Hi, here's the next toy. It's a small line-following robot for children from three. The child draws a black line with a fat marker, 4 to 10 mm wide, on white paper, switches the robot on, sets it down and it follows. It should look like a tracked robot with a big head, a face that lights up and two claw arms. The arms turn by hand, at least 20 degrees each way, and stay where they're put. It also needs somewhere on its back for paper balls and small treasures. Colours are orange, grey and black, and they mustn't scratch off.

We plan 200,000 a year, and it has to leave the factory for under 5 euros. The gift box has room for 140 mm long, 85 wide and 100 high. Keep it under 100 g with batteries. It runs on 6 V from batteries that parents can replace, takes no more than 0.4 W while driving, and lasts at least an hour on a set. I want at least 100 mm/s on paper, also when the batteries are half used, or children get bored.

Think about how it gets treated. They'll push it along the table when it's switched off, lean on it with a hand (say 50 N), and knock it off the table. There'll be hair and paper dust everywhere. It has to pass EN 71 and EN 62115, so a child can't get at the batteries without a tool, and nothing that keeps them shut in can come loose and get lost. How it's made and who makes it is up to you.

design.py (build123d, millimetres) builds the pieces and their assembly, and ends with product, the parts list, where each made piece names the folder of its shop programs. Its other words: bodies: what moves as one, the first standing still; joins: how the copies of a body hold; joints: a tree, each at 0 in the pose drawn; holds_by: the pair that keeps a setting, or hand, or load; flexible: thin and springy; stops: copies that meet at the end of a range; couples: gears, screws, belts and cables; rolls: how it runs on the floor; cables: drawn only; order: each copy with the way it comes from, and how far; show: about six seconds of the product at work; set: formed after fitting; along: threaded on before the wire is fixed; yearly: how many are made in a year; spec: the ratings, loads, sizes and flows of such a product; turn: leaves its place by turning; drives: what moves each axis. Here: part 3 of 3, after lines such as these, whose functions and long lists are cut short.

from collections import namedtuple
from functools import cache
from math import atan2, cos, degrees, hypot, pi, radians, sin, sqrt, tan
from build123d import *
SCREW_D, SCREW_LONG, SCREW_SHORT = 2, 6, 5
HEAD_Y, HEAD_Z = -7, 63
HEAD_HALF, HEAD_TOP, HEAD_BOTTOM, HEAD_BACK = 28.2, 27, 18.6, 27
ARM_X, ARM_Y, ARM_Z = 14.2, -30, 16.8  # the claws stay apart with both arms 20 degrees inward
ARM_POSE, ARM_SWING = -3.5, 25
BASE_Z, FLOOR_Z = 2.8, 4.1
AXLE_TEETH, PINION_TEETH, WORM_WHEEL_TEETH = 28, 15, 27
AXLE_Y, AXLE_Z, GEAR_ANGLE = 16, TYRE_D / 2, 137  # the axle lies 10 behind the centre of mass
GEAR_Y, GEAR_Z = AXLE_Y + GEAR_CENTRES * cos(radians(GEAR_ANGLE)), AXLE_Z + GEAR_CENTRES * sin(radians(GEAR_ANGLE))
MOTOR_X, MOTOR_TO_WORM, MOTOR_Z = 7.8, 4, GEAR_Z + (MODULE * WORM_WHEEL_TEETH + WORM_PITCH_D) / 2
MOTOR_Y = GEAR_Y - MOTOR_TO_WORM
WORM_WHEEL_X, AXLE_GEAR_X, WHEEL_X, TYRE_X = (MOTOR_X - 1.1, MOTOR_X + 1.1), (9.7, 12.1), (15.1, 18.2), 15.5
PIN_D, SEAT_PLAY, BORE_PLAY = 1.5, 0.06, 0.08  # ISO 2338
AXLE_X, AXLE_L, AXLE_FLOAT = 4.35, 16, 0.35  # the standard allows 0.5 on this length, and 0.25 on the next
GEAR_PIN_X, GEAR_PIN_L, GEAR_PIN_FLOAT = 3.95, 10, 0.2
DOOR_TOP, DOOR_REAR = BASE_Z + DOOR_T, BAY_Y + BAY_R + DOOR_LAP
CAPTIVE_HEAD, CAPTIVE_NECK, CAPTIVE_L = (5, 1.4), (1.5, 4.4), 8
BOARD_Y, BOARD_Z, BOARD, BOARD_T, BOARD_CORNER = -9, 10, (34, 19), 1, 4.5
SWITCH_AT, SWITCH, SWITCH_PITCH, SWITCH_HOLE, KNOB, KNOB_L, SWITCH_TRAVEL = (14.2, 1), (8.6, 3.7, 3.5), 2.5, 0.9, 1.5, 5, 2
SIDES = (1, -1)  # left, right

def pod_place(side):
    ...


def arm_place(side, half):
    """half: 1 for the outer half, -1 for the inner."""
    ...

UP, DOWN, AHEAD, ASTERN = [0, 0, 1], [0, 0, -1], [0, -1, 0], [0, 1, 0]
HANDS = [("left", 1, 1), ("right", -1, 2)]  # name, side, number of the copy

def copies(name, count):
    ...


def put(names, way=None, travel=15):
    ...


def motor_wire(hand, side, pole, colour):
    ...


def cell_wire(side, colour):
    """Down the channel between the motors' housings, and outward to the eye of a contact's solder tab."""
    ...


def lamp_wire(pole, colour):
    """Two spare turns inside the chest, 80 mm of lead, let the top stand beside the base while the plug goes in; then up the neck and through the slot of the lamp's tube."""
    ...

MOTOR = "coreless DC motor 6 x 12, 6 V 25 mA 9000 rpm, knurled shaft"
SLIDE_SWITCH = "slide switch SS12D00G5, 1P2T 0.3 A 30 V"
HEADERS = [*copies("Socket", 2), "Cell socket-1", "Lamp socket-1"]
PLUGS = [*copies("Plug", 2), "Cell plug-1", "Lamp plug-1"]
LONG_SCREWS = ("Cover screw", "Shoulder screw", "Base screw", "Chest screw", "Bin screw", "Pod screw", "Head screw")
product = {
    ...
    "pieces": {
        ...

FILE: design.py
        "Compound gear": {"folder": "compound_gear", "material": "PA6", "finish": "#e8e2cf plastic"},
        "Worm": {"folder": "worm", "material": "acetal (POM)", "finish": "white plastic"},
        "Cell contact": {"folder": "cell_contact", "material": "spring steel", "finish": "nickel", "flexible": True},
        "Door contact": {"folder": "door_contact", "material": "brass C260", "finish": "nickel"},
        "Board": {"folder": "board", "material": "FR4", "finish": "green plastic"},
        "Axle": {"bought": f"ISO2338 {PIN_D}x{AXLE_L}"},

        "Gear pin": {"bought": f"ISO2338 {PIN_D}x{GEAR_PIN_L}"},
        "Motor": {"bought": MOTOR, "material": "steel", "finish": "nickel", "grams": 1.4},
        "Motor shaft": {"bought": MOTOR, "material": "steel", "finish": "steel", "grams": 0.06},
        "Motor pad": {"bought": "self-adhesive EVA foam pad 3 x 8 x 1.5", "material": "foam", "finish": "black rubber", "grams": 0.01},
        "Cell": {"bought": "LR44 alkaline button cell 1.5 V 120 mAh", "material": "steel", "finish": "nickel", "grams": 2},
        "Line sensor": {"bought": "reflective optical sensor TCRT5000, infrared LED and phototransistor with daylight filter", "material": "PC", "finish": "black plastic", "grams": 0.3},
        "Power switch": {"bought": SLIDE_SWITCH, "material": "steel", "finish": "nickel", "grams": 0.25},
        "Switch slider": {"bought": SLIDE_SWITCH, "material": "acetal (POM)", "finish": "black plastic", "grams": 0.05},
        "Socket": {"bought": "connector, Molex PicoBlade header 53047-0210 with two brass terminals, 1 A", "material": "PA6", "finish": "white plastic", "grams": 0.06},
        "Plug": {"bought": "connector, Molex PicoBlade plug 51021-0200 with two crimp terminals, 1 A", "material": "PA6", "finish": "white plastic", "grams": 0.04},
        "Cell socket": {"bought": "connector, Molex PicoBlade header 53047-0310 with three brass terminals, 1 A", "material": "PA6", "finish": "white plastic", "grams": 0.08},
        "Cell plug": {"bought": "connector, Molex PicoBlade plug 51021-0300 with two crimp terminals, 1 A", "material": "PA6", "finish": "white plastic", "grams": 0.05},
        "Lamp socket": {"bought": "connector, JST ZH header B2B-ZR with two brass terminals, 1 A", "material": "PA6", "finish": "white plastic", "grams": 0.08},
        "Lamp plug": {"bought": "connector, JST ZH plug ZHR-2 with two crimp terminals, 1 A", "material": "PA6", "finish": "white plastic", "grams": 0.05},
        "Head LED": {"bought": "LED 5"},  # red
        "Friction ring": {"bought": "ORING 4x1.5"},
        "Arm screw": {"bought": "TAPPING 2x5"},
        "Board screw": {"bought": "TAPPING 2x5"},
        **{name: {"bought": "TAPPING 2x6"} for name in LONG_SCREWS},
        "Door screw": {"bought": "captive screw M2 x 8, cross-recessed truss head, neck 1.5 x 4.4", "material": "steel", "finish": "zinc steel", "grams": 0.3,
                       "threads": [{"male": True, "d": SCREW_D, "pitch": 0.4, "from": [0, 0, -CAPTIVE_NECK[1]], "to": [0, 0, -CAPTIVE_L]}]},
        "Screw keeper": {"bought": "nylon push-on retaining washer M2", "material": "PA6", "finish": "white plastic", "grams": 0.01, "flexible": True},  # its lip springs over the thread onto the neck
        "Door insert": {"bought": "INSERT M2x4"},
    },
    "bodies": {
        "frame": ["Base-1"],
        **{f"{hand} wheel": [f"Wheel-{n}", f"Tyre-{n}", f"Axle gear-{n}"] for hand, _, n in HANDS},  # the clutch slips only when the toy is pushed along
        **{f"{hand} gear": [f"Compound gear-{n}"] for hand, _, n in HANDS},
        **{f"{hand} rotor": [f"Motor shaft-{n}", f"Worm-{n}"] for hand, _, n in HANDS},
        **{f"{hand} arm": [f"Outer arm half-{n}", f"Inner arm half-{n}", f"Arm screw-{n}"] for hand, _, n in HANDS},
        "slider": ["Switch slider-1"],
    },
    "joins": [
        *[[f"Motor shaft-{n}", f"Worm-{n}", "press"] for *_, n in HANDS],
        *[[f"Tyre-{n}", f"Wheel-{n}", "press"] for *_, n in HANDS],  # stretched on by hand, against the wheel's shoulder
        *[[f"Pod panel-{n}", f"Pod-{n}", "glue"] for *_, n in HANDS],
        *[[pad, "Gear cover-1", "glue"] for pad in copies("Motor pad", 2)],
        ["Battery door-1", "Door contact-1", "stake"],
        *[[part, "Board-1", "solder"] for part in (*copies("Line sensor", 2), "Power switch-1", *HEADERS)],
        *[[plug, socket, "press"] for plug, socket in zip(PLUGS, HEADERS)],  # friction locks that a finger undoes
        ["Head LED-1", "Head rear-1", "glue"],
    ],
    "joints": [
        *[{"name": f"{hand} wheel", "type": "hinge", "on": "frame", "moves": f"{hand} wheel", "at": [side * TYRE_X, AXLE_Y, AXLE_Z], "axis": [1, 0, 0]} for hand, side, _ in HANDS],
        *[{"name": f"{hand} gear", "type": "hinge", "on": "frame", "moves": f"{hand} gear", "at": [side * MOTOR_X, GEAR_Y, GEAR_Z], "axis": [1, 0, 0]} for hand, side, _ in HANDS],
        *[{"name": f"{hand} rotor", "type": "hinge", "on": "frame", "moves": f"{hand} rotor", "at": [side * MOTOR_X, MOTOR_Y, MOTOR_Z], "axis": ASTERN} for hand, side, _ in HANDS],
        *[{"name": f"{hand} arm", "type": "hinge", "on": "frame", "moves": f"{hand} arm", "at": [side * ARM_X, ARM_Y, ARM_Z], "axis": UP,
           "range": [-ARM_SWING - ARM_POSE, ARM_SWING - ARM_POSE], "holds_by": [f"Friction ring-{n}", f"Outer arm half-{n}"]} for hand, side, n in HANDS],
        {"name": "switch", "type": "slide", "on": "frame", "moves": "slider", "at": [SWITCH_AT[0], BOARD_Y + SWITCH_AT[1] + SWITCH_TRAVEL / 2, BOARD_Z - SWITCH[2]], "axis": ASTERN,
         "range": [-SWITCH_TRAVEL, 0], "holds_by": ["Power switch-1", "Switch slider-1"]},
    ],
    "stops": [
        *[{"joint": f"{hand} arm", "at": way * ARM_SWING - ARM_POSE, "between": [f"Outer arm half-{n}", "Base-1"]} for hand, _, n in HANDS for way in SIDES],
        *[{"joint": "switch", "at": end, "between": ["Switch slider-1", "Power switch-1"]} for end in (-SWITCH_TRAVEL, 0)],
    ],
    # The power runs the other way, from the rotor to the wheel, and the worm can't be driven back
    "couples": [
        *[{"follows": f"{hand} gear", "drive": f"{hand} wheel", "ratio": -AXLE_TEETH / PINION_TEETH, "between": [f"Compound gear-{n}", f"Axle gear-{n}"]} for hand, _, n in HANDS],
        *[{"follows": f"{hand} rotor", "drive": f"{hand} gear", "ratio": WORM_WHEEL_TEETH, "between": [f"Worm-{n}", f"Compound gear-{n}"]} for hand, _, n in HANDS],
    ],
    # Each motor has 80 ohm and 4.2 mN m/A, and drives through 50.4:1 with a greased worm at 35%: 25 mA give 1.4 mN m at the wheel.
    # With the cells' own 20 ohm, two stalled motors get 47 mA each, 3.1 mN m. Paper takes 0.5 mN m and 12 mA: 190 rpm (140 mm/s)
    # on fresh cells, 110 mm/s on half-used ones.
    "drives": [{"joint": f"{hand} wheel", "by": [f"Motor-{n}", f"Motor shaft-{n}"], "rated": 0.0014, "peak": 0.003, "speed": 1080} for hand, _, n in HANDS],
    "rolls": {"along": AHEAD, "wheels": [[f"{hand} wheel", f"Tyre-{n}"] for hand, _, n in HANDS]},
    # One rail: four LR44 in series, 6 V, through the cell plug, a Schottky diode against reversed cells, and the slide switch, which is the stop.
    # It carries 35 mA on paper and stands at 5.2 V on fresh cells, 4.3 V on half-used ones and 3.3 V at their end; the cells give 0.3 A at most.
    # Each motor (25 mA rated, 75 mA stalled on 6 V) hangs on a low-side MOSFET with a flyback diode, over its own plug and two leads.
    # The line sensors are soldered to the board, with their emitters in series (4 mA). A dual comparator weighs one against the other,
    # and stops the motor on the darker side; a trimmer balances them.
    # The head LED (6 mA) takes the switched rail through a resistor, over a plug of another series and two leads up the neck.
    "cables": [
        *[motor_wire(hand, side, pole, colour) for hand, side, _ in HANDS for pole, colour in ((-1, "red"), (1, "blue"))],
        cell_wire(1, "red"),
        cell_wire(-1, "black"),
        lamp_wire(-1, "red"),
        lamp_wire(1, "black"),
    ],
    "order": [
        put(["Base-1"]),
        put(["Door insert-1"], UP),
        {"group": "board", "steps": [
            put(["Board-1"]),
            put(HEADERS, UP),
            put(copies("Line sensor", 2), DOWN),
            put(["Power switch-1", "Switch slider-1"], DOWN),
        ]},
        put(["@board"], UP, 25),
        put(["Board screw-1"], UP),
        *[step for hand, side, n in HANDS for outward in [(side, 0, 0)] for step in (
            {"group": f"{hand} wheel", "steps": [put([f"Wheel-{n}"]), put([f"Tyre-{n}"], outward)]},
            {"group": f"{hand} axle", "steps": [put([f"Axle gear-{n}"]), put([f"@{hand} wheel"], outward), put([f"Axle-{n}"], outward, 20)]},
            {"group": f"{hand} gear", "steps": [put([f"Compound gear-{n}"]), put([f"Gear pin-{n}"], outward)]},
            {"group": f"{hand} train", "steps": [put([f"@{hand} axle"]), put([f"@{hand} gear"], (0, cos(radians(GEAR_ANGLE)), sin(radians(GEAR_ANGLE))))]},
            put([f"@{hand} train"], UP, 25),
            {"group": f"{hand} motor", "steps": [put([f"Motor-{n}", f"Motor shaft-{n}"]), put([f"Worm-{n}"], ASTERN)]},
            put([f"@{hand} motor"], UP),
        )],
        # The contacts come with their leads soldered on. Worms, gears and pins are greased before the cover goes on.
        put(copies("Cell contact", 2), UP),
        {"group": "cover", "steps": [put(["Gear cover-1"]), put(copies("Motor pad", 2), DOWN)]},
        put(["@cover"], UP, 20),
        put(copies("Cover screw", 3), UP),
        # The trimmer is set over white card. The lamp's plug goes in while the top stands beside the base.
        put(PLUGS, UP),
        {"group": "top", "steps": [
            put(["Torso-1"]),
            put(["Chest plate-1"], DOWN, 40),
            put(copies("Chest screw", 2), DOWN, 25),
            {"group": "skull", "steps": [put(["Head rear-1"]), put(["Head LED-1"], AHEAD, 20), put(["Crown-1", *copies("Ear", 2)], AHEAD, 20)]},
            put(["@skull"], (0, 1, 0.02), 50),  # down its wedge; the head's screws draw both wedges under the neck's lugs
            put(["Head front-1"], AHEAD, 35),
            put(["Visor-1"], AHEAD, 25),  # its left edge leads, so that the gate's mark slips under the rim
            put(copies("Head screw", 4), ASTERN, 30),
            put(["Back bin-1"], UP, 60),
            put(copies("Bin screw", 4), DOWN, 30),
            *[step for hand, side, n in HANDS for inward in [arm_place(side, -1).z_axis.direction] for step in (
                {"group": f"{hand} arm", "steps": [put([f"Outer arm half-{n}"]), put([f"Inner arm half-{n}"], inward), put([f"Arm screw-{n}"], inward)]},
                put([f"@{hand} arm"], DOWN),
            )],
            put(copies("Friction ring", 2), DOWN),
        ]},
        put(["@top"], UP, 25),
        put([*copies("Shoulder screw", 2), *copies("Base screw", 2)], DOWN, 20),
        *[step for hand, side, n in HANDS for outward in [pod_place(side).z_axis.direction] for step in (
            {"group": f"{hand} pod", "steps": [put([f"Pod-{n}"]), put([f"Pod panel-{n}"], outward)]},
            put([f"@{hand} pod"], outward),
            put([f"Pod screw-{2 * n - 1}", f"Pod screw-{2 * n}"], outward),
        )],
        # The toy lies on its back. The door's screw passes through its keeper once, and then stays with the door.
        *[put([cell], DOWN) for cell in ("Cell-2", "Cell-1", "Cell-4", "Cell-3")],
        put(["Screw keeper-1"], DOWN),
        {"group": "door", "steps": [put(["Battery door-1"]), put(["Door contact-1"], UP)]},
        {**put(["@door"], DOWN), "turn": {"at": [0, DOOR_REAR, BASE_Z], "axis": [1, 0, 0], "angle": 30}},
        put(["Door screw-1"], DOWN),
    ],
    "show": [
        {"move": {"left arm": 24, "right arm": -18}, "seconds": 0.7},
        {"move": {"left arm": -10, "right arm": 16}, "seconds": 0.8},
        {"move": {"switch": -SWITCH_TRAVEL}, "seconds": 0.3},
        {"light": True, "seconds": 0.5},
        {"move": {"roll": 200}, "seconds": 2},
        {"move": {"roll": 350, "left arm": 0, "right arm": 0}, "seconds": 1.5},
    ],
    "spec": {"grams": 80, "size": [None, None, HEAD_Z + HEAD_TOP], "volts": 6, "watts": 0.4, "run_hours": 1},
}
